We fly survey and delivery jobs beyond the reach of our small camera drones, and want our own long-range FPV quadcopter, supplied without a battery.
Our pilots already own packs, straps and cameras, so it must fit those.

1. Size class: 435 mm between diagonally opposite motors, with 10 inch propellers.
2. Payload: 4 kg, held under the body by two 20 mm straps. The pack, up to 1.1 kg, is strapped on top.
3. Supply: six lithium cells, 22.2 V nominal, through the XT60 connector on our packs (60 A in still air).
4. Thrust: at least 1.75 times the fully loaded weight for two seconds, to get out of trouble.
5. Strength: the frame bears each rotor's full thrust, taken as 42 N, and a 50 N fore-and-aft knock on any motor.
6. Mass: no more than 1.2 kg without the pack.
7. Transport: with propellers off and antennas on, it fits a case 400 x 420 x 140 mm inside.
8. Radio: control and live video at 10 km in clear line of sight.
9. Pilot's camera: our 19 mm wide type with M2 side holes, set by hand anywhere from level to 35 degrees up.
10. M3 fixing points near the nose for an action-camera bracket, which we will drill to suit.
11. Repair: a broken arm is changed with hand tools, with the electronics left in place.
12. Environment: outdoors in dry weather, 0 to 35 °C, with dust and grass.
13. Volume: 3,000 a year. Factory cost should be near 280 US dollars, without the pack.

# The design

**What has to be lifted**

I allow 1.1 kg for the craft, 1.1 kg for the pack and 4 kg for the payload: 6.2 kg, or 61 N. On average a rotor hovers at 15 N. The frame must also stand 42 N from any one rotor, and that load sizes the arms.

A 435 mm diagonal as a square puts the motors 307.6 mm apart and leaves 53.6 mm between the 254 mm discs. A 340 x 271 mm rectangle has the same diagonal and a slimmer stance, but only 17 mm between discs. I take the square.

**A frame that comes apart at the arms**

A one-piece frame would be light on screws, but it wastes most of a sheet about 345 mm square, and one broken arm scraps it. I use four separate 7 mm arms, clamped between a 3 mm bottom plate and a 3 mm middle plate. Eight 30 mm standoffs carry a 2 mm top plate.

The arm roots lie against a cross-shaped key, and two spring pins in the key locate both plates. Each root has three M3 screws. The one that also carries the boards passes through an open slot, so an arm slides out while the boards stay. The left and right arms of each pair are the same part turned over.

The cost aim decides the sheet: phenolic laminate, drilled and routed, for all but two plates. Carbon laminate would be several times stiffer, but it costs much more and needs diamond-coated tools. What I pay for that:

- The rear arm leaves its clamp 187 mm from the motor. At the standoff hole just inside, 42 N x 193 mm on a net 17.5 x 7 mm section gives 57 MPa. I count on about 100 MPa in bending.
- With a mean width of 16 mm and 8 GPa, the front arm rises 42 x 158³ / (3 x 8,000 x 457) = 15 mm at full thrust. The rear arm rises about 25 mm, plus any give at the root.

That is a lot of flex, and I come back to it in the check.

The middle and top plates are glass-epoxy. In phenolic I estimate that they would give way between 42 and 53 N a rotor, too thin a margin for flight. Glass-epoxy is over three times as strong in bending, for 22 g more and a dearer sheet.

For the 50 N knock, the rear arm on edge sees 50 x 187 / 481 = 19 MPa. Its two root screws are only 16 mm apart and carry up to 640 N, which is 36 MPa where they bear in the two plates. A 7 x 2 mm brace on each side ties the front arm to the rear one and takes part of this in pull. In push it bows at about 40 N and springs back.

**Rotors**

At 900 rpm/V a motor gives 0.0106 N m an ampere: 0.40 N m at 38 A continuous and 0.69 N m at 65 A for 5 s. Full thrust of 39 N takes the peak torque, so hover takes 0.69 x 15 / 39 = 0.27 N m. Direct drive is enough, and a reducer would only add mass.

I buy the wound stators, magnets and bearings, and turn the base, bell, steel ring, shaft and thrust cup. Between the 31 mm stator and the 37.3 mm outside there are 3.15 mm a side: 0.25 air gap, 1.4 magnet and 1.5 steel ring. The ring still runs close to saturation, at an estimated 1.86 T. A thicker ring would thin the magnets and give less torque.

The bell is 7075 with twelve spokes, so air passes through the windings. Dry weather allows that; dust and grass may not, as the check says. The propeller's pull goes from its M5 nut into a hardened shaft, then through an end screw, washer and brass thrust cup to the lower bearing's inner ring.

The propellers are moulded in PA6-GF30, since 12,000 a year pays for a mould for each hand. Each comes off with one nut, as the transport case requires.

**One plug, four motors**

Four motors at peak would draw 260 A through a plug rated 60 A. A larger plug would not fit the packs. So the speed controller measures the total current, and its firmware holds it to 160 A for 3 s and then to 80 A. A loaded hover takes about 55 A. Thrust goes roughly with current to the power 2/3, so 160 A gives (160 / 55)^(2/3) = 2.0 times the loaded weight.

One board drives all four motors, which saves cost and wiring against four separate ones. The flight controller stands above it on the same screws and soft grommets. Two 10 AWG leads run over the video transmitter, are tied to a saddle on the tail mount and rise through a notch in the top plate. The tie keeps unplugging loads off the solder. A thermistor is glued between the leads at the plug's cover. Its two wires run back between them to the speed controller, and a way of the harness takes the reading to the flight controller. The three leads of each motor lie on the arm under two wraps of tape. The receiver's plug has five ways, one empty, so it cannot enter the transmitter's 10 V socket.

**Radios and camera**

For 10 km I buy a 915 MHz receiver with a 140 mm dipole and a 2.5 W transmitter at 5.8 GHz. Path loss is 32.4 + 20 log 10 + 20 log 5,800 = 128 dB. From 34 dBm that leaves -94 dBm before antenna gain, so the ground station needs a directional antenna. Upright, the video antenna would reach 142 mm and miss the case. Leaned back 43 degrees, it ends at 120 mm.

The camera hangs between two 2.5 mm side plates. One M2 screw a side is the pivot; a second runs in an arc slot whose ends stop it at 0 and 40 degrees. The plates' tabs stand in the middle plate, and the top plate clamps them.

Moulded TPU makes the feet, the nose guard and the tail mount, which all take knocks.

**Payload**

Each strap passes through two 23 x 3 mm slots in a tongue of the bottom plate. At 2 g a strap pulls 40 N. If the 9 mm bar between the slots carries it alone from their inner ends, it sees 40 x 11.5 / 13.5 = 34 MPa. A 3 mm rubber pad keeps the load off the screw heads.

The straps' middle lies 24.5 mm ahead of the motors' middle. A payload centred there moves the balance 39 x 24.5 / 61 = 16 mm forward, so the front rotors hover near 17 N and the rear ones near 14 N. Setting the pack further back takes out part of this.

**Order of work**

Press nuts go into the middle plate, which then lies on its back for the key, arms and bottom plate. Standoffs, braces, motors and feet follow, then the transmitter, receiver and tail mount. The speed controller goes in with its battery leads, plug sensor and capacitor already soldered. Its tabs get their lacquer once the motors' leads are on. Then come the flight controller, nose guard and camera. The top plate closes the frame. Propellers go on last, after motor direction, current limit and failsafe are checked.

To change an arm, I cut its tape, take off the motor, foot and brace screws, remove two root screws, loosen the board screws and draw the arm out.

**Check against the brief**

1. 435 mm and 10 inch: met.
2. 4 kg on two 20 mm straps, pack on top: the straps hold, at 34 MPa in the tongues, but landing with the payload is not met. The pad is only 4 mm above the ground, so a loaded craft starts from a stand. Coming home loaded, it would land on its payload and could tip with the blades turning: it needs four detachable legs, their length to be worked out from the deepest payload and their mass kept within item 6.
3. Six cells, XT60: the connector fits; its load is over the rating and still to be tested. Hover takes about 55 A at 22.2 V, but 55 x 22.2 / 20 = 61 A from a nearly empty pack at 20 V. The 80 A limit and the 160 A bursts are well above the plug's rating, and it stands outside the discs, where little wash cools it. So the sensor at its cover tells the pilot to ease off, at a level to be set in the test, and a loaded craft must land before its measured hover current reaches 60 A, by this sum at 55 x 22.2 / 60 = 20.4 V. The overload stays open: either the lasting limit comes down to 60 A, which lifts only (60 / 55)^(2/3) = 1.06 times the loaded weight, or the buyer must be asked for a larger plug on the packs.
4. 1.75 times weight: to be tested; 2.0 by the sum, or (160 / 61)^(2/3) = 1.9 from a nearly empty pack. With the payload forward, 1.75 asks about 29 N of each front rotor. The propeller may give only 32 to 34 N at 14,000 rpm and need about 15,200 for 39 N.
5. 42 N a rotor: to be tested, and the weakest point. By the sum the arms go first, near 42 x 100 / 57 = 74 N. The glass-epoxy plates should stand 3 x 42 = 126 N, where phenolic ones would give way between 42 and 53 N. 50 N knock: met, at 36 MPa or less.
6. 1.2 kg: met as drawn, to be checked with the legs. The pieces add up to about 1.08 kg and the motor leads to some 25 g, which leaves the legs 1.2 - 1.1 = 0.1 kg, less the boards' components and the signal wires, which are still to be weighed.
7. Case: met, at 345 x 368 x 120 mm.
8. 10 km: to be tested, once the ground antenna's gain is worked out from the video receiver's sensitivity.
9. Camera: met, 0 to 40 degrees.
10. Bracket points: met with four ears; blade clearance holds by the sum and is to be tested. The discs pass 8 mm from the front ears at rest. At full thrust a front arm's tip tilts about 8 degrees and carries the disc some 5 mm inward along the arm, which leaves 3 mm. With ears 5 mm further out, a blade could reach a bracket, or even the ear. The plate's nose corners keep 6.6 - 5 x cos 39° = 2.7 mm. A bracket must not stand out past the ears. The top plate's notch for the lens is only 22 mm wide, or the front pair's holes would break into it.
11. Arm change: met.
12. Dry weather to 35 °C: to be tested. Boards and motors are open to dust and grass. If these jam a rotor or short a board, the motors need screens and the boards a cover, and the temperatures must be worked out again. Both boards are lacquered, with the sockets, the barometer and the solder tabs masked; the tabs get their coat once the leads are on. I estimate the speed controller at 89 °C in a loaded hover and 116 °C at 80 A. Its firmware is set to a dead time of 500 ns.
13. Volume: met by routing, turning and moulding. Cost: not costed, which must be done against the 280 dollars before release. Phenolic sheet, turned-over arms and one shared speed controller serve it; the legs, plug sensor, glass-epoxy plates and lacquer add to it.

If the plates or the arms' flex fail the test, the same outlines go into carbon, and the cost aim must move.

The model that follows has no legs yet, and they hold up its release.

design.py (build123d, millimetres) builds the pieces and their assembly, and ends with product, the parts list, where each made piece names the folder of its shop programs. Part 1 of 2:

FILE: design.py
"""Long-range FPV quadcopter: 435 mm frame, 10 inch propellers, six cells. The nose points to -y, the craft's left side is +x."""

import functools
import math

from build123d import *


# ---- Frame: layout and levels
WHEELBASE = 435
MOTOR_AT = WHEELBASE / 2 / math.sqrt(2)
FOOT_H, ARM_T, FLOOR_T, TOP_T, BRACE_T, PAD_T = 10, 7, 3, 2, 2, 2
FRONT_LIP_T, REAR_LIP_T, CHEEK_T = 2.5, 1.5, 2.5
POST_D, POST_WAIST, POST_L, POST_END = 6, 5, 30, 5
POST_THREAD, POST_DRILLED = 8, 10.5
ARM_TOP = FOOT_H + ARM_T
FLOOR_TOP = ARM_TOP + FLOOR_T
ROOF = FLOOR_TOP + POST_L
M3, M3_CLEAR, M3_CORE, M3_AF, M2, M2_CLEAR = 3, 3.2, 2.5, 5.5, 2, 2.2
PRESS_NUT_HOLE, PRESS_NUT_D, PRESS_NUT_H, PRESS_NUT_SHANK = 4.2, 5.6, 1.5, 1.5
KNURL_D = 4.3  # a knurl of 4.7 over its teeth, drawn as its mean round
CORNER_R = 1.2

# ---- Frame: places on the +x side
NOSE_POST, FRONT_POST, REAR_POST, TAIL_POST = (16, -151), (25.5, -66), (24, 11), (16, 84)
STACK_Y, STACK_PITCH = -27.5, 30.5  # the standard 30.5 mm board pattern
VTX_Y = 51
STACK_FRONT, STACK_REAR = [(STACK_PITCH / 2, STACK_Y + s * STACK_PITCH / 2) for s in (-1, 1)]
VTX_FRONT, VTX_REAR = [(STACK_PITCH / 2, VTX_Y + s * STACK_PITCH / 2) for s in (-1, 1)]
FRONT_NUT, REAR_NUT = (28, -48.5), (13, -1)
MOUNT_EARS = [(16, -131), (22.5, -101)]  # for an action camera; the front pair stands 8 mm clear of the propellers' discs, of which an arm's bend at full thrust takes 5
CHEVRON_Y, CHEVRON_PITCH, CHEVRON_L, CHEVRON_RAKE = -58, 21.8, 10, 8
CHEVRON_SPANS = [(4.5, 12.5)] * 3 + [(4, 10)] * 3
PAD_CORNERS = [(0, -84), (11, -71), (19, -70), (19, -60), (17.5, -57), (17.5, 15), (15, 21), (15, 68), (0, 58)]
PAD_SEAM, SEAM_R = [(0, 30), (9, 42), (9, 44), (0, 32)], 0.5
ROOF_SLOT, ROOF_SLOT_W, ROOF_SLOT_L = (11.5, -84.5), 4.3, 20
STRAP_X, STRAP_YS, STRAP_SLOT_W, STRAP_SLOT_L, TONGUE_R = 6, (-72, 23), 3, 23, 6  # for two payload straps of 20 mm, clear of the arms
CUSHION_T, CUSHION_CORNERS = 3, [(9, -58), (9, -37), (24, -37), (24, -18), (9, -18), (9, 9)]  # thicker than the screw heads between which it lies

# ---- Arms: x runs outward from the motor's axis, y across
FRONT_SWEEP, REAR_SWEEP = -40, 48
ARM_W, ARM_TAPER, NECK_X, NECK_R = 13, 0.04, -28, 16
MOTOR_PCD, MOTOR_LOBE_R, SHAFT_OPENING = 19, 6.5, 9  # four M3 on 19 mm, as on 3115 motors
TIP_X, TIP_R = 18, 5
FRONT_LUG_X, REAR_LUG_X, LUG_PITCH, LUG_Y, LUG_R, LUG_BLEND = -59, -80, 8, 8.5, 4.5, 4
ROOT_R, ROOT_SLOT_W, ROOT_SLOT_L = 5, 3.3, 25
KEY_SPINE, KEY_BAR, KEY_PLAY = (8, 44), (38, 6), 0.05  # the cross that the four roots lie against
ROOT_X, ROOT_Y = KEY_SPINE[0] / 2 + KEY_PLAY + ROOT_R, KEY_BAR[1] / 2 + KEY_PLAY + ROOT_R
PIN_D, PIN_L, PIN_WALL, PIN_SLIT, PIN_CLEAR, PIN_PITCH = 2.5, 12, 0.5, 0.3, 2.6, 34  # ISO 8752
KEY_PINS = [(0, STACK_Y + s * PIN_PITCH / 2) for s in (-1, 1)]
BRACE_W, BRACE_END_R, BRACE_EYE_Y, BRACE_EYE_R, BRACE_EYE_HOLE = 7, 4.2, -21, 6, 4
WRAP_L, WRAP_T, OUTER_WRAP, INNER_WRAP = 16, 0.4, 18, -61  # the last two from the outer brace screw
WIRE_D, WIRE_PITCH, WIRE_OFFSET = 2.2, 2.3, 2.5  # 18 AWG silicone
FOOT_ROWS = [(0, -26, 17, 5, 6.5), (FOOT_H / 2, -19, 15, 4.6, 6.1), (FOOT_H, -10, 10, 3.5, 4.7)]  # depth, heel, toe, their radius, radius round the screws
FOOT_CORES = [(-22, 0, 2.6, 3), (-13.5, 0, 4, 7), (12, 0, 3, 7), (0, 8.8, 2.6, 7), (0, -8.8, 2.6, 7)]  # x, y, radius, depth
LIMITER_D, SOFT_GRIP = 4.8, 0.2  # a seat in polyurethane is this much smaller than what it holds
FOOT_FLOOR, FOOT_POCKET, FOOT_DRAFT = 3, 6.4, 1

# ---- Motor 3115, z from its mounting face
BELL_D, SEAT_D, SEAT_Z, SHAFT_TOP = 37.3, 14, 31, 47
RING_Z, RIM_Z, RIM_TOP, HUB_Z, CROWN_D = 6, 24, 26.6, 28.5, 32.8
SPOKES, SPOKE_W, WINDOW_IN, WINDOW_OUT = 12, 1.3, 7.4, 16.2
BASE_D, BASE_T, NOTCH_W, NOTCH_IN, NOTCH_R = 32, 4.5, 9, 10, 2.5
TUBE_D, SHOULDER_D, LAND_D = 14, 15.4, 9
STATOR_D, STATOR_H, STATOR_Z, SLOTS = 31, 15, 7.5, 12
TOOTH_W, YOKE_D, SHOE_T, SLOT_GAP, END_TURN = 2.6, 17.4, 0.9, 1.6, 2.4
POLES, MAGNET_W, AIR_GAP, RING_T, GLUE_GAP = 14, 6, 0.25, 1.5, 0.02
COMB_H, COMB_GAP = 2, MAGNET_W + 0.1  # the bell's teeth, which space the magnets
BEARING_D, BEARING_W, INNER_RING_D, OUTER_RING_BORE, LOWER_BEARING_Z = 11, 5, 6.9, 7.3, 3  # 685ZZ
BEARING_SEAT = BEARING_D - 0.01  # more would take up the bearing's play; retaining compound holds the ring when the base is hot
SHAFT_D, PRESS_D, COLLAR_D, THREAD_Z, M5_PITCH = 5, 5.02, 6.8, 36.5, 0.8
JOURNAL_D = SHAFT_D - 0.01  # slides into the bearings by hand, so that no force crosses the balls and the O-ring can preload them
CORD_D, CORD_SQUEEZED, WASHER_D, WASHER_T, END_THREAD, END_DRILLED = 1, 0.75, 9, 0.8, 6, 8
ABUTMENT_D, ABUTMENT_H = 6.2, 0.4  # the most that may touch a 685ZZ's inner ring, and the room from its shield
CUP_D, CUP_BORE, CUP_FLOOR, GLAND_D, GLAND_H = 9.4, 5.1, 0.8, 7.8, 0.6
WEB_Z, SPIGOT_BORE, LEAD_IN = 25.4, 32.6, 0.3
STATOR_TOP = STATOR_Z + STATOR_H
SPIGOT_END = STATOR_TOP - COMB_H
GLAND_Z = LOWER_BEARING_Z - ABUTMENT_H - CUP_FLOOR
SHAFT_END = GLAND_Z - CORD_SQUEEZED
RING_BORE = BELL_D - 2 * RING_T

# ---- Propeller 10 x 5, three blades, z from its seat
PROP_D, BLADES, PROP_HUB_D, PROP_HUB_H, PROP_BORE = 254, 3, 16, 8, 5.1
EDGE_LAND, CAMBER, BLADE_TIP_R, PROP_DRAFT, ROOT_BLEND, HUB_EDGE_R = 0.7, 0.025, 6, 0.6, 0.9, 0.5
BLADE_Z, CONING, CENTROID = 3.6, 1.5, 0.43  # the sections' centroids lie on a rising line, so that a blade's own pull cancels the bending by its thrust
HUB_POCKET_AT, HUB_POCKET_D, HUB_POCKET_H = 5.3, 2.4, 5
BLADE_ROWS = [  # radius, width in plan, leading edge ahead of the radial line, thickness, angle; from 64 outward the angle gives a pitch of 127
    (4, 10, 4.8, 4, 17), (11, 11, 5.5, 4, 19), (20, 14.5, 7, 3.5, 23), (31, 19, 8.5, 2.8, 22), (46, 21.5, 10, 2.3, 20),
    (64, 21, 10, 2, 17.5), (85, 18.5, 9.5, 1.7, 13.4), (106, 13.5, 7.2, 1.4, 10.8), (128, 6.5, 3.2, 1.1, 9)]
BLADE_STATIONS = 25
NUT_FLANGE, NUT_AF, NUT_H = 12.5, 8, 6.5
# name, x side, y side, hand (1 turns anticlockwise from above), blade angle
ROTORS = [("rear right rotor", -1, 1, -1, 115), ("front right rotor", -1, -1, 1, 71),
          ("front left rotor", 1, -1, -1, 100), ("rear left rotor", 1, 1, 1, 57)]

# ---- Board stack
BOARD_T, BOARD_HOLE, BOARD_R = 1.6, 4, 3
ESC_W, ESC_L, TAB_W, TAB_L, TAB_PITCH, TAB_HOLE = 44, 41, 3.8, 3, 5, 1.5
POWER_TAB_W, POWER_TAB_L, POWER_HOLE, POWER_Y = 24, 12.5, 3.6, 24.5
FC_W = 39
GROMMET_D, GROMMET_BELOW, GROMMET_H = 6.5, 3.5, 8
STACK_Z = FLOOR_TOP + PRESS_NUT_H
ESC_Z = STACK_Z + GROMMET_BELOW
FC_Z = ESC_Z + GROMMET_H
SOCKET_DEEP, SOCKET_H, PLUG_NOSE, PLUG_NOSE_H, PLUG_HEAD, SIGNAL_D = 4.25, 2.9, 3, 1.7, 2, 0.8  # JST SH, 1 mm pitch
PLUG_GRIP = 0.04  # the friction that holds a plug in
HARNESS_X, CAMERA_SOCKET_X, REAR_SOCKET_X, SOCKET_BACK = -4, 6.5, 7.7, 0.6
CAP_D, CAP_L, CAP_Y, CAP_PITCH, CAP_LEAD, CAP_BEND = 12.5, 20, 11.5, 5, 0.8, 4
CAP_PAD_Y, CAP_HOLE, WIRE_TAIL = 31, 1, 1  # the last is how far a soldered wire stands out under the board
TIE_W, TIE_T, TIE_Y = 2.5, 1, CAP_Y + CAP_L / 2

# ---- Battery plug XT60 and its 10 AWG leads
XT60_W, XT60_T, XT60_L, XT60_COVER, XT60_PITCH = 15.6, 8.1, 14, 10.5, 7.2
XT60_Y, XT60_Z, XT60_RAKE = 97, 61.5, 52
XT60_TONGUE, XT60_PANEL = (5, 1.2), (9, 8, 0.3)
SENSOR_D, SENSOR_L = 1.9, 4  # fits between the two leads
LEAD_D, LEAD_CORE, LEAD_Z, LEAD_BEND = 5.2, 3.4, 43, 16
CAP_HANG = math.sqrt(((CAP_D + LEAD_D) / 2) ** 2 - (XT60_PITCH / 2) ** 2)  # the capacitor lies against both leads, this far under them

# ---- Camera, 19 mm micro size
CAMERA_W, CAMERA_FRONT, CAMERA_BACK, LENS_D, LENS_REACH = 19, 4, 8, 15, 20
CAMERA_Y, CAMERA_Z, CAMERA_TILT, CAMERA_MOST = -128, 33, 5, 40
CAMERA_LOCK, CAMERA_SCREW_L = 5.5, 5  # from the pivot to the screw in the arc slot; the screws' length
CHEEK_X = CAMERA_W / 2 + CHEEK_T / 2
CAMERA_SEAM, SEAM_W = 2.75, 0.5
CHEEK_TABS, CHEEK_TAB_L, TAB_PLAY, TAB_LEAD, RELIEF_R = (-134, -87), 10, 0.05, 0.4, 1.05
TOWER_FRONT, TOWER_REAR, TOWER_PINCH = -101, -68, 0.04  # its shoulders reach past the top plate's slot and stand over the standoffs, so that the plate clamps them
SLEEVE_D, SLEEVE_COLLAR, SLEEVE_END, SLEEVE_WINDOW, CHIN_H = 8.6, 9.4, 4, 4.5, 3.5
SLEEVE_PLAY, SLEEVE_TAPER = 0.05, 0.35

# ---- Radios and antennas
VTX_W, VTX_SPACER, VTX_SINK_H, VTX_FINS, VTX_SOCKET_X = 37, 8, 6.5, 9, 9
RX_SIZE, RX_Y = (18, 11, 4), 77
SMA_Y, SMA_Z, SMA_RAKE, SMA_WALL = 121, 41, 47, 2.5
SMA_D, SMA_HOLE, SMA_AF, SMA_BARREL, SMA_NUT_H, SMA_PITCH = 6.35, 6.6, 8, 11, 2, 25.4 / 36  # SMA, 1/4-36
SMA_HEX_H, SMA_FORK = 3, (15, 10)
STEM_D, STEM_TO, RADOME_D, RADOME_L = 4, 85, 17.5, 16
DIPOLE_Y, DIPOLE_Z, DIPOLE_L, DIPOLE_D, DIPOLE_HUB_D, DIPOLE_HUB_L = 108.5, 42, 140, 1.6, 6, 38
TAIL_TOP, TAIL_CHEEK, TAIL_DECK, DECK_T = 47, 3, 13.5, 1.8
DECK_SLOT, DECK_SLOT_L, DECK_SLOT_W = (7, 26), 7, 2.5
TAIL_KEEL, SMA_LEDGE, COAX_SLIT = 12, 7.5, 1.6
SADDLE_W, SADDLE_T, SADDLE_FROM, BRIDGE_T, BRIDGE_H, LEAD_TIE_Y = 15, 2, 70.5, 2.2, 11, 73.75
SADDLE_Z, SADDLE_WAIST = LEAD_Z - LEAD_D / 2, XT60_PITCH + LEAD_D

UP = (Align.CENTER, Align.CENTER, Align.MIN)
DOWN = (Align.CENTER, Align.CENTER, Align.MAX)


# ---------------------------------------------------------------- sketch helpers
def both(*points):
    """Places on the +x side with their mirror images."""
    return [(side * x, y) for x, y in points for side in (1, -1)]


def mirrored(half):
    """A whole outline from its +x half, listed from nose to tail."""
    return half + [(-x, *rest) for x, *rest in reversed(half) if x]


def belt(circles):
    """The face inside a taut line that runs anticlockwise round circles (x, y, r); a negative r is a hollow of the outline."""
    runs = []
    for (x0, y0, r0), (x1, y1, r1) in zip(circles, circles[1:] + circles[:1]):
        heading = math.atan2(y1 - y0, x1 - x0) - math.asin((r1 - r0) / math.hypot(x1 - x0, y1 - y0))
        way, out = Vector(math.cos(heading), math.sin(heading)), Vector(math.sin(heading), -math.cos(heading))
        runs.append((Vector(x0, y0) + out * r0, Vector(x1, y1) + out * r1, way))
    edges = []
    for (start, end, way), (onward, _, _) in zip(runs, runs[1:] + runs[:1]):
        edges += [Edge.make_line(start, end), Edge.make_tangent_arc(end, way, onward)]
    return Face(Wire(edges))


def rounded(corners, radius=CORNER_R):
    """A polygon with every corner rounded."""
    if sum(x0 * y1 - x1 * y0 for (x0, y0), (x1, y1) in zip(corners, corners[1:] + corners[:1])) < 0:
        corners = corners[::-1]
    face = Face(Wire.make_polygon(corners))
    return face.fillet_2d(radius, face.vertices())


def pair(corners, radius=CORNER_R):
    """A window on the +x side and its mirror image."""
    return [rounded([(side * x, y) for x, y in corners], radius) for side in (1, -1)]


def holes(places, diameter):
    """Round holes, for a sketch to subtract."""
    return [Face(Wire.make_circle(diameter / 2)).moved(Pos(x, y)) for x, y in places]


def chevrons():
    """The corners of the slots in the top plate and its pad."""
    slots = []
    for row, (inner, outer) in enumerate(CHEVRON_SPANS):
        y = CHEVRON_Y + row * CHEVRON_PITCH - (CHEVRON_L + CHEVRON_RAKE) / 2
        slots += [[(s * inner, y), (s * outer, y + CHEVRON_RAKE), (s * outer, y + CHEVRON_RAKE + CHEVRON_L), (s * inner, y + CHEVRON_L)] for s in (1, -1)]
    return slots


def pad_seam():
    """The corners of the slit across the battery pad."""
    return PAD_SEAM + [(-x, y) for x, y in reversed(PAD_SEAM) if x]


def half_section(points):
    """The (radius, z) outline of a round piece, ready to revolve about z."""
    return Face(Wire.make_polygon([(r, 0, z) for r, z in points]))


def drill_point(diameter):
    return diameter / 2 / math.tan(math.radians(59))


def arm_place(sweep, side=1):
    """An arm's frame on the floor: origin under its motor, x outward."""
    return Pos(side * MOTOR_AT, math.copysign(MOTOR_AT, sweep)) * Rot(0, 0, 90 + side * (sweep - 90))


def on_arm(sweep, point):
    """A place of the frame's +x side, in the arm's own coordinates."""
    local = (arm_place(sweep).inverse() * Pos(*point)).position
    return local.X, local.Y


def lug_x(sweep):
    return FRONT_LUG_X if sweep < 0 else REAR_LUG_X


def lug_holes(sweep):
    """The two brace screws of an arm, in its own coordinates."""
    return [(lug_x(sweep) - k * LUG_PITCH, -math.copysign(LUG_Y, sweep)) for k in (0, 1)]


def brace_holes(sweep):
    return [tuple((arm_place(sweep) * Pos(*hole)).position)[:2] for hole in lug_holes(sweep)]


def half_width(from_lug):
    """An arm is parallel outside its lug and widens from there to its root."""
    return ARM_W / 2 + ARM_TAPER * max(-from_lug - LUG_PITCH, 0)


MOTOR_HOLE = MOTOR_PCD / 2 / math.sqrt(2)
MOTOR_HOLES = both((MOTOR_HOLE, MOTOR_HOLE), (MOTOR_HOLE, -MOTOR_HOLE))


# ---------------------------------------------------------------- frame
def make_top_plate():
    with BuildPart() as plate:
        with BuildSketch():
            add(belt(mirrored([
                (0, -126, -11), (*NOSE_POST, 4.2), (*MOUNT_EARS[0], 4.5), (24, -121, -4.5), (24, -111.5, -4.5),
                (*MOUNT_EARS[1], 5.2), (25, -90, -5.5), (24, -75.5, -4.5), (*FRONT_POST, 4.5), (23.5, -56.5, -4.5), (23.5, 1.5, -4.5),
                (*REAR_POST, 4.5), (24, 24, -8), (22, 63, -6), (16.5, 74, 3.8), (*TAIL_POST, 4.2), (0, 79, -10)])))
            add([rounded(slot) for slot in chevrons()], mode=Mode.SUBTRACT)
            add(pair([(7, -111), (15.5, -111), (10.5, -100), (6.5, -106)], 1.5), mode=Mode.SUBTRACT)
            add(rounded([(-4, -98), (4, -98), (4, -85), (0, -88), (-4, -85)]), mode=Mode.SUBTRACT)
            with Locations(*both(ROOF_SLOT)):  # the camera plates' upper tabs stand in these
                RectangleRounded(ROOF_SLOT_W, ROOF_SLOT_L, CORNER_R, mode=Mode.SUBTRACT)
            add(holes(both(NOSE_POST, FRONT_POST, REAR_POST, TAIL_POST, *MOUNT_EARS) + [(0, -105)], M3_CLEAR), mode=Mode.SUBTRACT)
        extrude(amount=TOP_T)
    return plate.part


def make_battery_pad():
    with BuildPart() as pad:
        with BuildSketch():
            add(rounded(mirrored(PAD_CORNERS)))
            add([rounded(slot) for slot in chevrons()] + [rounded(pad_seam(), SEAM_R)], mode=Mode.SUBTRACT)
        extrude(amount=PAD_T)
    return pad.part


def make_payload_pad():
    with BuildPart() as pad:
        with BuildSketch():
            add(rounded(mirrored(CUSHION_CORNERS)))
        extrude(amount=CUSHION_T)
    return pad.part


def tab_slot():
    """A camera plate's tab bears on its ends and flanks; the cutter's reliefs lie beside its corners."""
    width, length = CHEEK_T + TAB_PLAY, CHEEK_TAB_L + TAB_PLAY
    with BuildSketch() as slot:
        Rectangle(width, length - 2 * RELIEF_R)
        with GridLocations(0, length - 2 * RELIEF_R, 1, 2):
            SlotCenterToCenter(width, 2 * RELIEF_R)
    return slot.sketch


def make_middle_plate():
    with BuildPart() as plate:
        with BuildSketch():
            add(belt(mirrored([
                (0, -171, -17), (*NOSE_POST, 5), (35.5, -128, -20), (27.5, -84, -12), (*FRONT_POST, 5.5), (*FRONT_NUT, 5.5), (57, -20, -30),
                (*REAR_POST, 5.5), (27, 25, -8), (*VTX_FRONT, 5), (28, VTX_Y, -11), (*VTX_REAR, 5), (24, 75.5, -6), (*TAIL_POST, 5), (0, 103, -18)])))
            with Locations((0, -114)):  # lightening windows
                SlotOverall(46, 11, rotation=90, mode=Mode.SUBTRACT)
            with Locations((0, VTX_Y)):
                RectangleRounded(16, 20, 5, mode=Mode.SUBTRACT)
            with Locations(*both(*[(CHEEK_X, y) for y in CHEEK_TABS])):
                add(tab_slot(), mode=Mode.SUBTRACT)
            add(holes(KEY_PINS, PIN_CLEAR), mode=Mode.SUBTRACT)
            add(holes(both(NOSE_POST, FRONT_POST, REAR_POST, TAIL_POST, VTX_FRONT, VTX_REAR), M3_CLEAR), mode=Mode.SUBTRACT)
            add(holes(both(STACK_FRONT, STACK_REAR, FRONT_NUT, REAR_NUT), PRESS_NUT_HOLE), mode=Mode.SUBTRACT)
        extrude(amount=FLOOR_T)
    return plate.part


def make_bottom_plate():
    """A tongue at each end takes a payload strap, which goes up through one slot and down through the other."""
    (front, rear), reach, hollow = STRAP_YS, STRAP_SLOT_L / 2, 8
    edge = STRAP_X + TONGUE_R + hollow
    with BuildPart() as plate:
        with BuildSketch():
            add(belt(mirrored([(STRAP_X, front - reach, TONGUE_R), (edge, -81, -hollow), (*FRONT_POST, 5.5), (*FRONT_NUT, 5.5), (57, -20, -30),
                               (*REAR_POST, 5.5), (edge, 27, -hollow), (STRAP_X, rear + reach, TONGUE_R)])))
            with Locations(*both(*[(STRAP_X, y) for y in STRAP_YS])):
                SlotOverall(STRAP_SLOT_L, STRAP_SLOT_W, rotation=90, mode=Mode.SUBTRACT)
            add(holes(both(FRONT_POST, REAR_POST, STACK_FRONT, STACK_REAR, FRONT_NUT, REAR_NUT), M3_CLEAR) + holes(KEY_PINS, PIN_CLEAR), mode=Mode.SUBTRACT)
        extrude(amount=FLOOR_T)
    return plate.part


def make_arm_key():
    """Each arm's root lies against two of its flanks, and its pins locate both floor plates; origin under the middle of the stack."""
    with BuildPart() as key:
        with BuildSketch() as outline:
            Rectangle(*KEY_SPINE)
            Rectangle(*KEY_BAR)
            fillet(outline.vertices(), 2)
            with GridLocations(0, PIN_PITCH, 1, 2):
                Circle(PIN_D / 2, mode=Mode.SUBTRACT)
        extrude(amount=ARM_T)
    return key.part


def arm(sweep, root, stack_screw, root_holes):
    """root: the circles of the clamped end, in the frame's coordinates, from the arm's +y edge round to its -y edge."""
    x, side, edge = lug_x(sweep), -math.copysign(1, sweep), ARM_W / 2

    def flank(s):
        circles = [(MOTOR_HOLE, s * MOTOR_HOLE, MOTOR_LOBE_R), (-MOTOR_HOLE, s * MOTOR_HOLE, MOTOR_LOBE_R), (NECK_X, s * (edge + NECK_R), -NECK_R)]
        if s != side:
            return circles + [(x - LUG_PITCH, s * (edge + NECK_R), -NECK_R)]
        clear = LUG_R + LUG_BLEND
        return circles + [(x + clear, s * (edge + LUG_BLEND), -LUG_BLEND), *[(*hole, LUG_R) for hole in lug_holes(sweep)],
                          (x - LUG_PITCH - clear, s * (half_width(-LUG_PITCH - clear) + LUG_BLEND), -LUG_BLEND)]

    with BuildPart() as part:
        with BuildSketch():
            add(belt([(TIP_X, 0, TIP_R), *flank(1), *[(*on_arm(sweep, (u, v)), r) for u, v, r in root], *flank(-1)[::-1]]))
            add(holes(MOTOR_HOLES + lug_holes(sweep) + [on_arm(sweep, hole) for hole in root_holes], M3_CLEAR), mode=Mode.SUBTRACT)
            with Locations(Vector(on_arm(sweep, stack_screw)) - Vector(ROOT_SLOT_L / 2, 0)):  # open, so that the arm slides out and the boards stay
                SlotCenterToCenter(ROOT_SLOT_L, ROOT_SLOT_W, mode=Mode.SUBTRACT)
            Circle(SHAFT_OPENING / 2, mode=Mode.SUBTRACT)
            add(rounded([(11.5, -4.5), (22, 0), (11.5, 4.5)], 1.7), mode=Mode.SUBTRACT)
        extrude(amount=ARM_T)
    return part.part


def make_front_arm():
    root = [(24.5, -38.5, ROOT_R), (19, STACK_Y - ROOT_Y, ROOT_R), (ROOT_X, STACK_Y - ROOT_Y, ROOT_R), (ROOT_X, -50, ROOT_R), (*FRONT_POST, 5.5), (36, -78, -8)]
    return arm(FRONT_SWEEP, root, STACK_FRONT, [FRONT_NUT, FRONT_POST])


def make_rear_arm():
    root = [(ROOT_X, 3, ROOT_R), (ROOT_X, STACK_Y + ROOT_Y, ROOT_R), (18, STACK_Y + ROOT_Y, ROOT_R), (38.5, -11.5, -15)]
    return arm(REAR_SWEEP, root, STACK_REAR, [REAR_NUT, REAR_POST])


def make_side_brace():
    """Origin at the eye."""
    ends = [[Vector(*hole) - brace_eye() for hole in brace_holes(sweep)] for sweep in (FRONT_SWEEP, REAR_SWEEP)]
    with BuildPart() as brace:
        with BuildSketch() as outline:
            SlotArc(Edge.make_line(*[(a + b) / 2 for a, b in ends]), BRACE_W)
            for a, b in ends:
                SlotArc(Edge.make_line(a, b), 2 * BRACE_END_R)
            Circle(BRACE_EYE_R)
            strip = outline.edges().sort_by(SortBy.LENGTH)[-4:]
            fillet([v for edge in strip for v in edge.vertices()], 1.6)
            Circle(BRACE_EYE_HOLE / 2, mode=Mode.SUBTRACT)
            add(holes([(p.X, p.Y) for end in ends for p in end], M3_CLEAR), mode=Mode.SUBTRACT)
        extrude(amount=BRACE_T)
    return brace.part


def brace_eye():
    front, rear = [(Vector(*a) + Vector(*b)) / 2 for a, b in map(brace_holes, (FRONT_SWEEP, REAR_SWEEP))]
    return front + (rear - front) * ((BRACE_EYE_Y - front.Y) / (rear.Y - front.Y))


def lip(chin, thickness):
    """A skid under two standoffs; origin between them, the chin toward -y."""
    x = NOSE_POST[0]
    with BuildPart() as part:
        with BuildSketch():
            add(belt(mirrored([(0, -chin, 5.5), (10, -9, -4), (x, 0, 5), (0, 22, -18)])))
            add(holes(both((x, 0)), M3_CLEAR), mode=Mode.SUBTRACT)
        extrude(amount=thickness)
    return part.part


def make_front_lip():
    return lip(6, FRONT_LIP_T)


def make_rear_lip():
    return lip(4, REAR_LIP_T)


def make_camera_plate():
    """Flat: x is the craft's y, y its z."""
    half, off, rear, top = CHEEK_TAB_L / 2, 0.6 * RELIEF_R, CHEEK_TABS[1], ROOF + TOWER_PINCH

    def tab(y, root, tip):
        lead = tip + math.copysign(TAB_LEAD, root - tip)
        return [(y - half, root), (y - half, lead), (y - half + TAB_LEAD, tip), (y + half - TAB_LEAD, tip), (y + half, lead), (y + half, root)]

    with BuildPart() as plate:
        with BuildSketch():
            Polygon((-146, FLOOR_TOP), *[corner for y in CHEEK_TABS for corner in tab(y, FLOOR_TOP, ARM_TOP)], (TOWER_REAR, FLOOR_TOP), (TOWER_REAR, top),
                    *tab(rear, top, ROOF + TOP_T)[::-1], (TOWER_FRONT, top), (TOWER_FRONT, 38), (TOWER_FRONT - 6, 32), (-114, 32), (-122, 43), (-137, 42),
                    (-146, 45), align=None)
            with Locations(*[(y + s * (half + off), z) for y, z in [*[(y, FLOOR_TOP - off) for y in CHEEK_TABS], (rear, top + off)] for s in (1, -1)]):
                Circle(RELIEF_R, mode=Mode.SUBTRACT)  # reliefs, so that the shoulders seat
            add(rounded([(-143, 25), (-135, 25), (-135, 38), (-143, 40)], 2), mode=Mode.SUBTRACT)
            add(rounded([(TOWER_FRONT + 6, 26), (TOWER_REAR - 6, 26), (TOWER_REAR - 6, 44), (TOWER_FRONT + 6, 44)], 4), mode=Mode.SUBTRACT)
            add(holes([(CAMERA_Y, CAMERA_Z)], M2_CLEAR), mode=Mode.SUBTRACT)
            SlotArc(Edge.make_circle(CAMERA_LOCK, Plane((CAMERA_Y, CAMERA_Z, 0)), -CAMERA_MOST + 1, -1), M2_CLEAR, mode=Mode.SUBTRACT)
        extrude(amount=CHEEK_T)
    return plate.part


def make_standoff():
    end, waist = POST_D / 2, POST_WAIST / 2
    half = [(0, POST_DRILLED + drill_point(M3_CORE)), (M3_CORE / 2, POST_DRILLED), (M3_CORE / 2, POST_THREAD), (M3 / 2, POST_THREAD), (M3 / 2, 0),
            (end - LEAD_IN, 0), (end, LEAD_IN), (end, POST_END), (waist, POST_END + 2)]
    with BuildPart() as post:
        revolve(half_section(half + [(r, POST_L - z) for r, z in reversed(half)]), Axis.Z)
    return post.part


def foot_cores():
    """Pockets that hollow the foot from the arm's side."""
    with BuildPart() as cores:
        for x, y, radius, depth in FOOT_CORES:
            with Locations((x, y, 0)):
                Cone(radius - 0.1 * depth, radius, depth, align=DOWN)
    return cores.part


def make_foot():
    """Origin on the motor's axis, at the arm's underside."""
    def outline(heel, toe, end_r, lobe_r):
        lobes = [(u * MOTOR_HOLE, v * MOTOR_HOLE, lobe_r) for u, v in ((1, 1), (-1, 1), (-1, -1), (1, -1))]
        return belt([(toe, 0, end_r), *lobes[:2], (heel, 0, end_r), *lobes[2:]])

    grow = math.tan(math.radians(FOOT_DRAFT))
    with BuildPart() as foot:
        loft([Pos(0, 0, -depth) * outline(*sizes) for depth, *sizes in FOOT_ROWS])
        Cone(SHAFT_OPENING / 2 + grow * FOOT_H, SHAFT_OPENING / 2, FOOT_H, align=DOWN, mode=Mode.SUBTRACT)
        with Locations(*[(x, y, -FOOT_FLOOR) for x, y in MOTOR_HOLES]):
            Cone(FOOT_POCKET / 2 + grow * (FOOT_H - FOOT_FLOOR), FOOT_POCKET / 2, FOOT_H - FOOT_FLOOR, align=DOWN, mode=Mode.SUBTRACT)
            Cylinder((LIMITER_D - SOFT_GRIP) / 2, FOOT_FLOOR, align=UP, mode=Mode.SUBTRACT)
        add(foot_cores(), mode=Mode.SUBTRACT)
    return foot.part


def sleeve_bores():
    """The bores of two sleeves for a pair of standoffs, drafted from both ends; origin on the floor between them."""
    middle, end = (POST_D + SLEEVE_PLAY) / 2, (POST_D + SLEEVE_PLAY + SLEEVE_TAPER) / 2
    with BuildPart() as bores:
        with Locations(*both((NOSE_POST[0], 0))):
            add(Solid.revolve(half_section([(0, 0), (end, 0), (middle, POST_L / 2), (end, POST_L), (0, POST_L)]), 360, Axis.Z))
    return bores.part


def sleeves():
    collar, waist, grow, neck = SLEEVE_COLLAR / 2, SLEEVE_D / 2, SLEEVE_TAPER / 2, SLEEVE_END + 1
    with BuildPart() as part:
        with Locations(*both((NOSE_POST[0], 0))):
            add(Solid.revolve(half_section([
                (0, 0), (collar - 0.1, 0), (collar, SLEEVE_END), (waist, neck), (waist + grow, POST_L - neck), (collar, POST_L - SLEEVE_END), (collar, POST_L), (0, POST_L)]), 360, Axis.Z))
    return part.part


def sleeve_window(at, way):
    """A slot from a sleeve's middle outward."""
    with BuildPart() as window:
        with BuildSketch(Plane((*at, POST_L / 2), (0, 0, 1), way)):
            SlotOverall(POST_L - 2 * POST_END, SLEEVE_WINDOW)
        extrude(amount=SLEEVE_D, taper=-1)
    return window.part


def make_nose_guard():
    with BuildPart() as guard:
        with BuildSketch():  # the chin bar under the lens
            add(rounded([(-15, -3), (-7, -3), (-4, -7), (4, -7), (7, -3), (15, -3), (15, 2), (-15, 2)]))
        extrude(amount=CHIN_H)
        split(bisect_by=Plane((0, 0, CHIN_H), z_dir=(0, -0.02, 1)), keep=Keep.BOTTOM)
        add(sleeves())
        add([sleeve_bores(), *[sleeve_window(at, (0, -1, 0)) for at in both((NOSE_POST[0], 0))]], mode=Mode.SUBTRACT)
    return guard.part


def sma_place():
    """The face that the video antenna's socket is clamped to; z runs up the antenna."""
    return Pos(0, SMA_Y, SMA_Z) * Rot(SMA_RAKE - 90, 0, 0)


def tail_wall():
    """That face in the tail mount's coordinates, and the (y, z) of its upper and lower edge."""
    wall = Plane(Pos(0, -TAIL_POST[1], -FLOOR_TOP) * sma_place())
    ends = (SMA_Z - TAIL_TOP) / math.cos(math.radians(SMA_RAKE)), SMA_LEDGE
    return wall, *[tuple(wall.from_local_coords((0, v, 0)))[1:] for v in ends]


def tail_openings():
    """Through both cheeks: a window, the dipole's seat, and between them a slit that passes its lead."""
    top = TAIL_TOP - FLOOR_TOP
    with BuildPart() as openings:
        with BuildSketch(Plane.YZ):
            with Locations((DIPOLE_Y - TAIL_POST[1], DIPOLE_Z - FLOOR_TOP)):
                Circle((DIPOLE_HUB_D - SOFT_GRIP) / 2)
                Rectangle(1.5 * DIPOLE_HUB_D, COAX_SLIT, align=(Align.MAX, Align.CENTER))
            add(rounded([(7, 16), (18, 17), (18, top - 3), (7, top - 3)], 2))
        extrude(amount=TAIL_POST[0], both=True)
    return openings.part


def saddle_room():
    """The way of the battery leads over the tail mount's saddle and through its bridge."""
    with BuildPart() as room:
        with BuildSketch(Plane.XY.offset(SADDLE_Z - FLOOR_TOP)):
            with Locations((0, BRIDGE_T)):
                Rectangle(SADDLE_W + 1, TAIL_POST[1] - SADDLE_FROM + 2 * BRIDGE_T, align=(Align.CENTER, Align.MAX))
        extrude(amount=TAIL_TOP - SADDLE_Z, taper=-3)
    return room.part


def socket_fork():
    """Behind the antenna's wall it holds the socket's hexagon on four flats, against the turn of nut and antenna; open below, so that it draws."""
    wall, (_, top), _ = tail_wall()
    floor, back = wall.offset(-SMA_WALL), wall.offset(-SMA_WALL - SMA_HEX_H)
    with BuildPart() as fork:
        with BuildSketch(Plane.XY.offset(top)):
            with Locations((0, back.origin.Y)):
                RectangleRounded(*SMA_FORK, CORNER_R)
        extrude(amount=-top, taper=1)
        split(bisect_by=floor, keep=Keep.BOTTOM)
        split(bisect_by=back, keep=Keep.TOP)
        with BuildSketch(floor):
            RegularPolygon(SMA_AF / 2, 6, major_radius=False, rotation=30)
            Rectangle(SMA_AF, 2 * SMA_AF, align=(Align.CENTER, Align.MIN))
        extrude(amount=-SMA_HEX_H, mode=Mode.SUBTRACT)
    return fork.part


def make_tail_mount():
    wall, (knee, top), (y, z) = tail_wall()
    outer, inner, back = TAIL_POST[0], TAIL_POST[0] - TAIL_CHEEK, wall.z_dir * SMA_WALL
    with BuildPart() as mount:
        with BuildSketch(Plane.YZ):
            Polygon((1, TAIL_KEEL), (y - 2 * back.Y, z - 2 * back.Z), (y, z), (knee, top), (1, top), align=None)
        extrude(amount=outer, both=True)
        with BuildPart(mode=Mode.SUBTRACT):  # the hollow between the cheeks, under the deck and the antenna's wall
            with BuildSketch(Plane.XY.offset(top)):
                Rectangle(2 * inner, 4 * y)
            extrude(amount=-top, taper=-1)
            with Locations((0, TAIL_DECK, top)):
                Box(2 * outer, 2 * y, DECK_T, align=(Align.CENTER, Align.MIN, Align.MAX), mode=Mode.SUBTRACT)
            split(bisect_by=wall.offset(-SMA_WALL), keep=Keep.BOTTOM)
        with BuildSketch(Plane.XY.offset(top)):  # the bridge between the sleeves
            Rectangle(2 * outer, BRIDGE_T)
        extrude(amount=-BRIDGE_H, taper=1)
        with BuildSketch(Plane.XY.offset(SADDLE_Z - FLOOR_TOP)):  # the saddle that the battery leads are tied to
            Rectangle(SADDLE_W, TAIL_POST[1] - SADDLE_FROM, align=(Align.CENTER, Align.MAX))
            with Locations(*both(((SADDLE_W + SADDLE_WAIST) / 4, LEAD_TIE_Y - TAIL_POST[1]))):
                Rectangle((SADDLE_W - SADDLE_WAIST) / 2, TIE_W + 0.4, mode=Mode.SUBTRACT)
        extrude(amount=-SADDLE_T)
        add(sleeves())
        add([sleeve_bores(), tail_openings(), saddle_room(), *[sleeve_window((x, -0.6), (x, 0, 0)) for x in (outer, -outer)]], mode=Mode.SUBTRACT)
        with BuildSketch(Plane.XY.offset(top)):
            with Locations(*both(DECK_SLOT)):
                SlotOverall(DECK_SLOT_L, DECK_SLOT_W)
        extrude(amount=-DECK_T, mode=Mode.SUBTRACT)
        add(socket_fork())
        with Locations(wall):
            Cylinder(SMA_HOLE / 2, SMA_WALL, align=DOWN, mode=Mode.SUBTRACT)
    return mount.part


def wrap(half):
    """Tape round an arm and its three leads, which lie toward -y; origin in the middle of the arm's top."""
    r = 0.05
    core = [(half - r, -ARM_T + r, r), (half - r, -r, r), *[(-WIRE_OFFSET + k * WIRE_PITCH, WIRE_D / 2 + 0.1, WIRE_D / 2 + 0.1) for k in (1, -1)],
            (r - half, -r, r), (r - half, -ARM_T + r, r)]
    with BuildPart() as tape:
        with BuildSketch(Plane.YZ):
            add(belt([(y, z, radius + WRAP_T) for y, z, radius in core]))
            add(belt(core), mode=Mode.SUBTRACT)
        extrude(amount=WRAP_L / 2, both=True)
    return tape.part


def make_outer_wrap():
    return wrap(half_width(OUTER_WRAP))


def make_inner_wrap():
    return wrap(half_width(INNER_WRAP - WRAP_L / 2))


# ---------------------------------------------------------------- motor and propeller
def make_motor_base():
    seat, land, tube, c = BEARING_SEAT / 2, LAND_D / 2, TUBE_D / 2 - GLUE_GAP, LEAD_IN
    lower, upper = LOWER_BEARING_Z + BEARING_W, STATOR_TOP - BEARING_W
    with BuildPart() as base:
        revolve(half_section([
            (seat + c, 0), (BASE_D / 2 - c, 0), (BASE_D / 2, c), (BASE_D / 2, BASE_T - 1), (BASE_D / 2 - 1, BASE_T), (SHOULDER_D / 2, BASE_T),
            (SHOULDER_D / 2, STATOR_Z), (tube, STATOR_Z), (tube, STATOR_TOP - c), (tube - c, STATOR_TOP), (seat + c, STATOR_TOP), (seat, STATOR_TOP - c),
            (seat, upper), (land, upper), (land, lower), (seat, lower), (seat, c)]), Axis.Z)
        with BuildSketch():
            with PolarLocations(NOTCH_IN + BASE_D / 4, 4):  # for cooling air; the leads leave through one
                RectangleRounded(BASE_D / 2, NOTCH_W, NOTCH_R)
            add(holes(MOTOR_HOLES, M3))
        extrude(amount=BASE_T, mode=Mode.SUBTRACT)
    return base.part


def make_stator_core():  # 75 laminations of 0.2 mm, drawn as one stack
    with BuildPart() as core:
        with BuildSketch(Plane.XY.offset(STATOR_Z)):
            Circle(STATOR_D / 2)
            Circle(STATOR_D / 2 - SHOE_T, mode=Mode.SUBTRACT)
            with PolarLocations(STATOR_D / 2, SLOTS, 180 / SLOTS):
                Rectangle(4 * SHOE_T, SLOT_GAP, mode=Mode.SUBTRACT)
            with PolarLocations((STATOR_D - SHOE_T) / 4, SLOTS):
                Rectangle((STATOR_D - SHOE_T) / 2, TOOTH_W)
            Circle(YOKE_D / 2)
            Circle(TUBE_D / 2, mode=Mode.SUBTRACT)
        extrude(amount=STATOR_H)
    return core.part


def make_windings():
    inner, outer = YOKE_D / 2 + 0.2, STATOR_D / 2 - SHOE_T - 0.6
    with BuildPart() as coil:
        for r in (inner, outer):
            width = 2 * r * math.tan(math.pi / SLOTS) - 0.4
            with BuildSketch(Plane.YZ.offset(r)):
                with Locations((0, STATOR_Z + STATOR_H / 2)):
                    RectangleRounded(width, STATOR_H + 2 * END_TURN, 0.4 * width)
        loft()
        with Locations((outer, 0, STATOR_Z)):
            Box(2 * outer, TOOTH_W, STATOR_H, align=UP, mode=Mode.SUBTRACT)
    with BuildPart() as windings:
        with PolarLocations(0, SLOTS):
            add(coil.part)
        with BuildSketch(Plane.XY.offset(STATOR_Z - END_TURN + 0.4)):  # the jumpers from coil to coil
            Circle(inner + 2)
            Circle(inner + 1, mode=Mode.SUBTRACT)
        extrude(amount=1)
    return windings.part


def bell_window():
    """One of the openings between the spokes, about the x axis."""
    half, r = math.pi / SPOKES, 1.1
    apex, off = SPOKE_W / 2 / math.sin(half), SPOKE_W / 2 + r
    turn = half - math.asin(off / (WINDOW_OUT - r))
    x, y = (WINDOW_OUT - r) * math.cos(turn), (WINDOW_OUT - r) * math.sin(turn)
    return belt([(x, -y, r), (x, y, r), (WINDOW_IN + r, 0, (WINDOW_IN + r - apex) * math.sin(half))])


def make_bell():
    bore, spigot, c = SHAFT_D / 2, RING_BORE / 2 - GLUE_GAP, LEAD_IN
    with BuildPart() as bell:
        revolve(half_section([
            (bore, WEB_Z + c), (bore + c, WEB_Z), (SPIGOT_BORE / 2, WEB_Z), (SPIGOT_BORE / 2, SPIGOT_END), (spigot - c, SPIGOT_END), (spigot, SPIGOT_END + c),
            (spigot, RIM_Z), (BELL_D / 2, RIM_Z), (BELL_D / 2, RIM_TOP - 1), (BELL_D / 2 - 1, RIM_TOP), (CROWN_D / 2, RIM_TOP),
            (SEAT_D / 2, HUB_Z), (SEAT_D / 2, SEAT_Z - c), (SEAT_D / 2 - c, SEAT_Z), (bore, SEAT_Z)]), Axis.Z)
        with BuildSketch(Plane.XY.offset(WEB_Z)):
            with PolarLocations(0, SPOKES):
                add(bell_window())
        extrude(amount=SEAT_Z - WEB_Z, mode=Mode.SUBTRACT)
        with BuildSketch(Plane.XY.offset(SPIGOT_END)):  # a gap for each magnet, which is pushed up against its floor
            with PolarLocations(SPIGOT_BORE / 2, POLES):
                Rectangle(4 * RING_T, COMB_GAP)
        extrude(amount=COMB_H, mode=Mode.SUBTRACT)
    return bell.part


def make_flux_ring():
    with BuildPart() as ring:
        with BuildSketch(Plane.XY.offset(RING_Z)):
            Circle(BELL_D / 2)
            Circle(RING_BORE / 2, mode=Mode.SUBTRACT)
        extrude(amount=RIM_Z - RING_Z)
        chamfer(ring.edges().filter_by(GeomType.CIRCLE).group_by(SortBy.RADIUS)[-1], LEAD_IN)
    return ring.part


def make_magnet():
    inner, outer = STATOR_D / 2 + AIR_GAP, RING_BORE / 2 - GLUE_GAP
    with BuildPart() as magnet:
        with BuildSketch(Plane.XY.offset(STATOR_Z)):
            Circle(outer)
            Circle(inner, mode=Mode.SUBTRACT)
        extrude(amount=STATOR_H)
        with BuildSketch(Plane.YZ) as face:
            with Locations((0, STATOR_Z + STATOR_H / 2)):
                Rectangle(MAGNET_W, STATOR_H)
            chamfer(face.vertices(), LEAD_IN)
        extrude(amount=BELL_D / 2, mode=Mode.INTERSECT)
    return magnet.part

def make_shaft():
    journal, collar, press, stud, c = JOURNAL_D / 2, COLLAR_D / 2, PRESS_D / 2, SHAFT_D / 2, LEAD_IN
    with BuildPart() as shaft:
        revolve(half_section([
            (0, SHAFT_END + END_DRILLED + drill_point(M3_CORE)), (M3_CORE / 2, SHAFT_END + END_DRILLED), (M3_CORE / 2, SHAFT_END + END_THREAD),
            (M3 / 2, SHAFT_END + END_THREAD), (M3 / 2, SHAFT_END), (journal - c, SHAFT_END), (journal, SHAFT_END + c), (journal, STATOR_TOP),
            (ABUTMENT_D / 2, STATOR_TOP), (ABUTMENT_D / 2, STATOR_TOP + ABUTMENT_H), (collar, STATOR_TOP + ABUTMENT_H), (collar, WEB_Z),
            (press, WEB_Z), (press, SEAT_Z - 0.5), (stud, SEAT_Z),
            (stud, SHAFT_TOP - 0.5), (stud - 0.5, SHAFT_TOP), (1, SHAFT_TOP), (0, SHAFT_TOP - math.sqrt(3))]), Axis.Z)
    return shaft.part


def make_thrust_cup():
    """Holds the preload ring off the bearing's shield. Its rim meets the washer before the ring is crushed."""
    bore, nose, gland, back, rim = CUP_BORE / 2, ABUTMENT_D / 2, GLAND_D / 2, GLAND_Z + CUP_FLOOR, GLAND_Z - GLAND_H
    with BuildPart() as cup:
        revolve(half_section([(bore, GLAND_Z), (gland, GLAND_Z), (gland, rim), (CUP_D / 2, rim), (CUP_D / 2, back), (nose, back),
                              (nose, LOWER_BEARING_Z), (bore, LOWER_BEARING_Z)]), Axis.Z)
    return cup.part


def tube(outside, bore, length):
    with BuildPart() as part:
        Cylinder(outside / 2, length, align=UP)
        Cylinder(bore / 2, length, align=UP, mode=Mode.SUBTRACT)
    return part.part


def make_bearing_outer():
    return tube(BEARING_D, OUTER_RING_BORE, BEARING_W)


def make_bearing_inner():
    return tube(INNER_RING_D, SHAFT_D, BEARING_W)


def make_o_ring():
    with BuildPart() as ring:
        Torus((SHAFT_D + CORD_D) / 2, CORD_D / 2)
    return ring.part


def blade_stations():
    """The blade's rows at even steps, on smooth curves through the given ones."""
    rates = [[(v - u) / (b[0] - a[0]) for u, v in zip(a, b)] for a, b in zip(BLADE_ROWS, BLADE_ROWS[1:])]
    slopes = [rates[0], *([2 * p * q / (p + q) if p * q > 0 else 0 for p, q in zip(a, b)] for a, b in zip(rates, rates[1:])), rates[-1]]
    root, tip, stations = BLADE_ROWS[0][0], BLADE_ROWS[-1][0], []
    for n in range(BLADE_STATIONS):
        radius = root + (tip - root) * n / (BLADE_STATIONS - 1)
        k = sum(row[0] < radius for row in BLADE_ROWS[1:-1])
        step = BLADE_ROWS[k + 1][0] - BLADE_ROWS[k][0]
        t = (radius - BLADE_ROWS[k][0]) / step
        stations.append([(1 - t) ** 2 * ((1 + 2 * t) * a + t * step * p) + t * t * ((3 - 2 * t) * b + (t - 1) * step * q)
                         for a, b, p, q in zip(BLADE_ROWS[k], BLADE_ROWS[k + 1], slopes[k], slopes[k + 1])])
    return stations


def mean_line(row, share):
    """A point of a blade's mean surface; share runs from 0 at the leading edge to 1 at the trailing edge."""
    radius, width, lead, _, angle = row
    rise = (CENTROID - share) * math.tan(math.radians(angle)) + 4 * CAMBER * (share * (1 - share) - CENTROID * (1 - CENTROID))
    return Vector(radius, lead - share * width, BLADE_Z + radius * math.tan(math.radians(CONING)) + rise * width)


def blade_section(row):
    """An aerofoil with a small land at each edge, where the mould parts."""
    shares = (0, 0.08, 0.3, 0.55, 0.8, 1)
    fullness = (0, 0.6, 1, 0.85, 0.42, 0)
    upper, lower = [[mean_line(row, s) + Vector(0, 0, way * (EDGE_LAND + f * (row[3] - EDGE_LAND)) / 2) for s, f in zip(shares, fullness)] for way in (1, -1)]
    return Wire([Edge.make_spline(upper, parameters=list(shares)), Edge.make_line(upper[-1], lower[-1]),
                 Edge.make_spline(lower[::-1], parameters=[1 - s for s in shares[::-1]]), Edge.make_line(lower[0], upper[0])])


def hub_cores():
    """The bore, and pockets from below between the blades."""
    with BuildPart() as cores:
        Cylinder(PROP_BORE / 2, PROP_HUB_H, align=UP)
        with PolarLocations(HUB_POCKET_AT, BLADES, 180 / BLADES):
            Cone(HUB_POCKET_D / 2, HUB_POCKET_D / 2 - 0.1, HUB_POCKET_H, align=UP)
    return cores.part


@functools.cache
def make_propeller_ccw():
    grow = PROP_HUB_H * math.tan(math.radians(PROP_DRAFT))
    with BuildPart() as blade:
        add(Solid.make_loft([blade_section(row) for row in blade_stations()]))
        with BuildSketch():  # rounds the tip
            with Locations((PROP_D / 2, 0)):
                Rectangle(2 * BLADE_TIP_R - 1, 4 * BLADE_TIP_R)
            with Locations((PROP_D / 2 - BLADE_TIP_R, 0)):
                Circle(BLADE_TIP_R, mode=Mode.SUBTRACT)
        extrude(amount=2 * PROP_HUB_H, mode=Mode.SUBTRACT)
    with BuildPart() as prop:
        Cone(PROP_HUB_D / 2, PROP_HUB_D / 2 - grow, PROP_HUB_H, align=UP, rotation=(0, 0, 180 / BLADES))
        fillet(prop.edges().sort_by(Axis.Z)[-1], HUB_EDGE_R)
        with PolarLocations(0, BLADES):
            add(blade.part)
        hub = prop.faces().filter_by(GeomType.CONE)[0]
        fillet([edge for root in hub.inner_wires() for edge in root.edges().sort_by(SortBy.LENGTH)[-2:]], ROOT_BLEND)
        add(hub_cores(), mode=Mode.SUBTRACT)
    return prop.part


def make_propeller_cw():
    with BuildPart() as prop:
        add(make_propeller_ccw())
        mirror(about=Plane.XZ, mode=Mode.REPLACE)
    return prop.part


def make_propeller_nut():
    with BuildPart() as nut:
        with BuildSketch():
            RegularPolygon(NUT_AF / 2, 6, major_radius=False)
        extrude(amount=NUT_H - 1.4)
        with BuildSketch(Plane.XZ):  # the flange swells into the hexagon, and a crown closes over the insert
            with BuildLine():
                Polyline((NUT_AF / 2 - 1.2, NUT_H), (0, NUT_H), (0, 0), (NUT_FLANGE / 2, 0), (NUT_FLANGE / 2, 0.8))
                RadiusArc((NUT_FLANGE / 2, 0.8), (NUT_AF / 2 - 0.1, 3.4), -5)
                Line((NUT_AF / 2 - 0.1, 3.4), (NUT_AF / 2 - 0.1, NUT_H - 1.1))
                RadiusArc((NUT_AF / 2 - 0.1, NUT_H - 1.1), (NUT_AF / 2 - 1.2, NUT_H), -1.1)
            make_face()
        revolve(axis=Axis.Z)
        Cylinder(SHAFT_D / 2, NUT_H, align=UP, mode=Mode.SUBTRACT)
    return nut.part


# ---------------------------------------------------------------- boards and power
STACK_HOLES = both((STACK_PITCH / 2, STACK_PITCH / 2), (STACK_PITCH / 2, -STACK_PITCH / 2))
MOTOR_TABS = [(k - 2.5) * TAB_PITCH for k in range(6)]
MOTOR_PAD_X = ESC_W / 2 + TAB_L - TAB_W / 2
POWER_PADS, CAP_PADS = both((XT60_PITCH / 2, POWER_Y)), both((CAP_PITCH / 2, CAP_PAD_Y))
ESC_MOUTH, FC_MOUTH = ESC_L / 2 - SOCKET_BACK, FC_W / 2 - SOCKET_BACK


def make_speed_controller():
    with BuildPart() as board:
        with BuildSketch() as outline:
            RectangleRounded(ESC_W, ESC_L, BOARD_R)
            with Locations(*[(0, y) for y in MOTOR_TABS]):
                Rectangle(ESC_W + 2 * TAB_L, TAB_W)
            with Locations((0, ESC_L / 2)):
                Rectangle(POWER_TAB_W, 2 * POWER_TAB_L)
            fillet([v for v in outline.vertices() if abs(v.Y) < STACK_PITCH / 2 or abs(v.X) < STACK_PITCH / 2], 0.55)
            add(holes(STACK_HOLES, BOARD_HOLE) + holes(both(*[(MOTOR_PAD_X, y) for y in MOTOR_TABS]), TAB_HOLE), mode=Mode.SUBTRACT)
            add(holes(POWER_PADS, POWER_HOLE) + holes(CAP_PADS, CAP_HOLE), mode=Mode.SUBTRACT)
        extrude(amount=BOARD_T)
    return board.part


def make_flight_controller():
    with BuildPart() as board:
        with BuildSketch():
            RectangleRounded(FC_W, FC_W, BOARD_R)
            add(holes(STACK_HOLES, BOARD_HOLE), mode=Mode.SUBTRACT)
        extrude(amount=BOARD_T)
    return board.part


def make_grommet():
    with BuildPart() as grommet:
        flange, neck, above = GROMMET_D / 2, BOARD_HOLE / 2, GROMMET_BELOW + BOARD_T
        revolve(half_section([(M3 / 2, 0), (flange - 0.7, 0), (flange, 0.7), (flange, GROMMET_BELOW), (neck, GROMMET_BELOW), (neck, above), (flange, above),
                              (flange, GROMMET_H - 0.7), (flange - 0.7, GROMMET_H), (M3 / 2, GROMMET_H)]), Axis.Z)
    return grommet.part


def plug_nose(ways, grip=0.0):
    """What enters a socket, with the key that stops it going in upside down. Origin at the mouth, under its middle; it points to +y."""
    with BuildPart() as nose:
        with Locations((0, PLUG_NOSE / 2, (SOCKET_H - PLUG_NOSE_H) / 2)):
            Box(ways + 0.4 + grip, PLUG_NOSE, PLUG_NOSE_H, align=UP)
            Box(ways + 1 + grip, PLUG_NOSE, PLUG_NOSE_H / 2, align=UP)
    return nose.part


def make_socket(ways):
    with BuildPart() as socket:
        with Locations((0, SOCKET_DEEP / 2, 0)):
            Box(ways + 2, SOCKET_DEEP, SOCKET_H, align=UP)
        add(plug_nose(ways), mode=Mode.SUBTRACT)
    return socket.part


def make_plug(ways):
    with BuildPart() as plug:
        add(plug_nose(ways, PLUG_GRIP))
        with Locations((0, -PLUG_HEAD / 2, SOCKET_H / 2)):
            Box(ways + 1.4, PLUG_HEAD, SOCKET_H - 0.4)
    return plug.part


def make_capacitor():
    """Origin on its axis, at the end with the legs, which are bent down through the speed controller's tab."""
    pad_y, tip_z = STACK_Y + CAP_PAD_Y - CAP_Y, ESC_Z - WIRE_TAIL - LEAD_Z + CAP_HANG
    with BuildPart() as cap:
        with Locations(Rot(-90, 0, 0)):
            Cylinder(CAP_D / 2, CAP_L, align=UP)
        fillet(cap.edges().filter_by(GeomType.CIRCLE), 0.8)
        for x, _ in CAP_PADS:
            with BuildLine():
                FilletPolyline((x, pad_y, tip_z), (x, pad_y, 0), (x, 0, 0), radius=CAP_BEND)
            with BuildSketch(Plane((x, pad_y, tip_z))):
                Circle(CAP_LEAD / 2)
            sweep()
    return cap.part


def cable_tie(loop):
    """Drawn tight round circles (x, z, r), with its head underneath."""
    with BuildPart() as tie:
        with BuildSketch(Plane.XZ):
            add(belt([(x, z, radius + TIE_T) for x, z, radius in loop]))
            add(belt(loop), mode=Mode.SUBTRACT)
        extrude(amount=TIE_W / 2, both=True)
        with Locations((0, 0, min(z - radius for _, z, radius in loop) - TIE_T / 2)):
            Box(5, 4.7, 3.6, align=DOWN)
    return tie.part


def make_capacitor_tie():
    """Round the capacitor and both battery leads, so that it moves with the board and not with the frame; origin between the leads."""
    x, r = XT60_PITCH / 2, LEAD_D / 2
    return cable_tie([(x, 0, r), (-x, 0, r), (0, -CAP_HANG, CAP_D / 2)])


def make_lead_tie():
    """Round both battery leads and their saddle; origin on the saddle."""
    x, r, small = XT60_PITCH / 2, LEAD_D / 2, 0.05
    return cable_tie([(x, r, r), (-x, r, r), (small - x - r, small - SADDLE_T, small), (x + r - small, small - SADDLE_T, small)])


def xt60_place():
    """Where the leads enter the battery plug's cover; z runs up the plug."""
    return Pos(0, XT60_Y, XT60_Z) * Rot(XT60_RAKE - 90, 0, 0)


def xt60_outline(less=0.0):
    w, t = XT60_W / 2 - less, XT60_T / 2 - less
    return rounded([(-w, 2 - t), (2 - w, -t), (w, -t), (w, t), (2 - w, t), (-w, t - 2)], 0.5)


def xt60_neck():
    """The back of the plug: the tongues that show in its cover, and a neck with two barbs that the cover catches on."""
    with BuildPart() as neck:
        with BuildSketch(Plane.XY.offset(XT60_COVER)):
            RectangleRounded(XT60_W - 2.4, XT60_T - 2.4, 1)
        extrude(amount=-3)
        with BuildSketch(Plane.YZ):
            with Locations((0, XT60_COVER - 2.25)):
                Trapezoid(XT60_T - 1.6, 1.5, 75, rotation=180)
        extrude(amount=2, both=True)
        with Locations((0, 0, XT60_COVER)):
            Box(XT60_TONGUE[0], XT60_T + 0.4, XT60_TONGUE[1], align=DOWN)
    return neck.part


def make_battery_plug():
    with BuildPart() as plug:
        add(xt60_neck())
        with BuildSketch(Plane.XY.offset(XT60_COVER)):
            add(xt60_outline())
        extrude(amount=XT60_L)
        with BuildSketch(Plane.XY.offset(XT60_COVER + XT60_L)):
            add(xt60_outline(0.9))
        extrude(amount=-8, mode=Mode.SUBTRACT)
        for side in (1, -1):  # a sunk panel on each face, for finger and thumb
            with BuildSketch(Plane.XZ.offset(side * XT60_T / 2)):
                with Locations((0, XT60_COVER + XT60_L / 2)):
                    RectangleRounded(*XT60_PANEL[:2], 0.5)
            extrude(amount=-side * XT60_PANEL[2], mode=Mode.SUBTRACT)
        with Locations(*[(x, y, XT60_COVER - 4) for x, y in both((XT60_PITCH / 2, 0))]):
            Cylinder(3.5 / 2, XT60_L + 3, align=UP)  # pins, with their solder cups
    return plug.part


def make_plug_cover():
    with BuildPart() as cover:
        with BuildSketch():
            RectangleRounded(XT60_W + 0.4, XT60_T + 0.4, 0.8)
            add(holes(both((XT60_PITCH / 2, 0)), LEAD_D + 0.2), mode=Mode.SUBTRACT)
        extrude(amount=XT60_COVER)
        add(xt60_neck(), mode=Mode.SUBTRACT)
    return cover.part


def make_plug_sensor():
    """Lies between the leads, with its end against the plug's cover."""
    with BuildPart() as sensor:
        Cylinder(SENSOR_D / 2, SENSOR_L, align=DOWN)
    return sensor.part
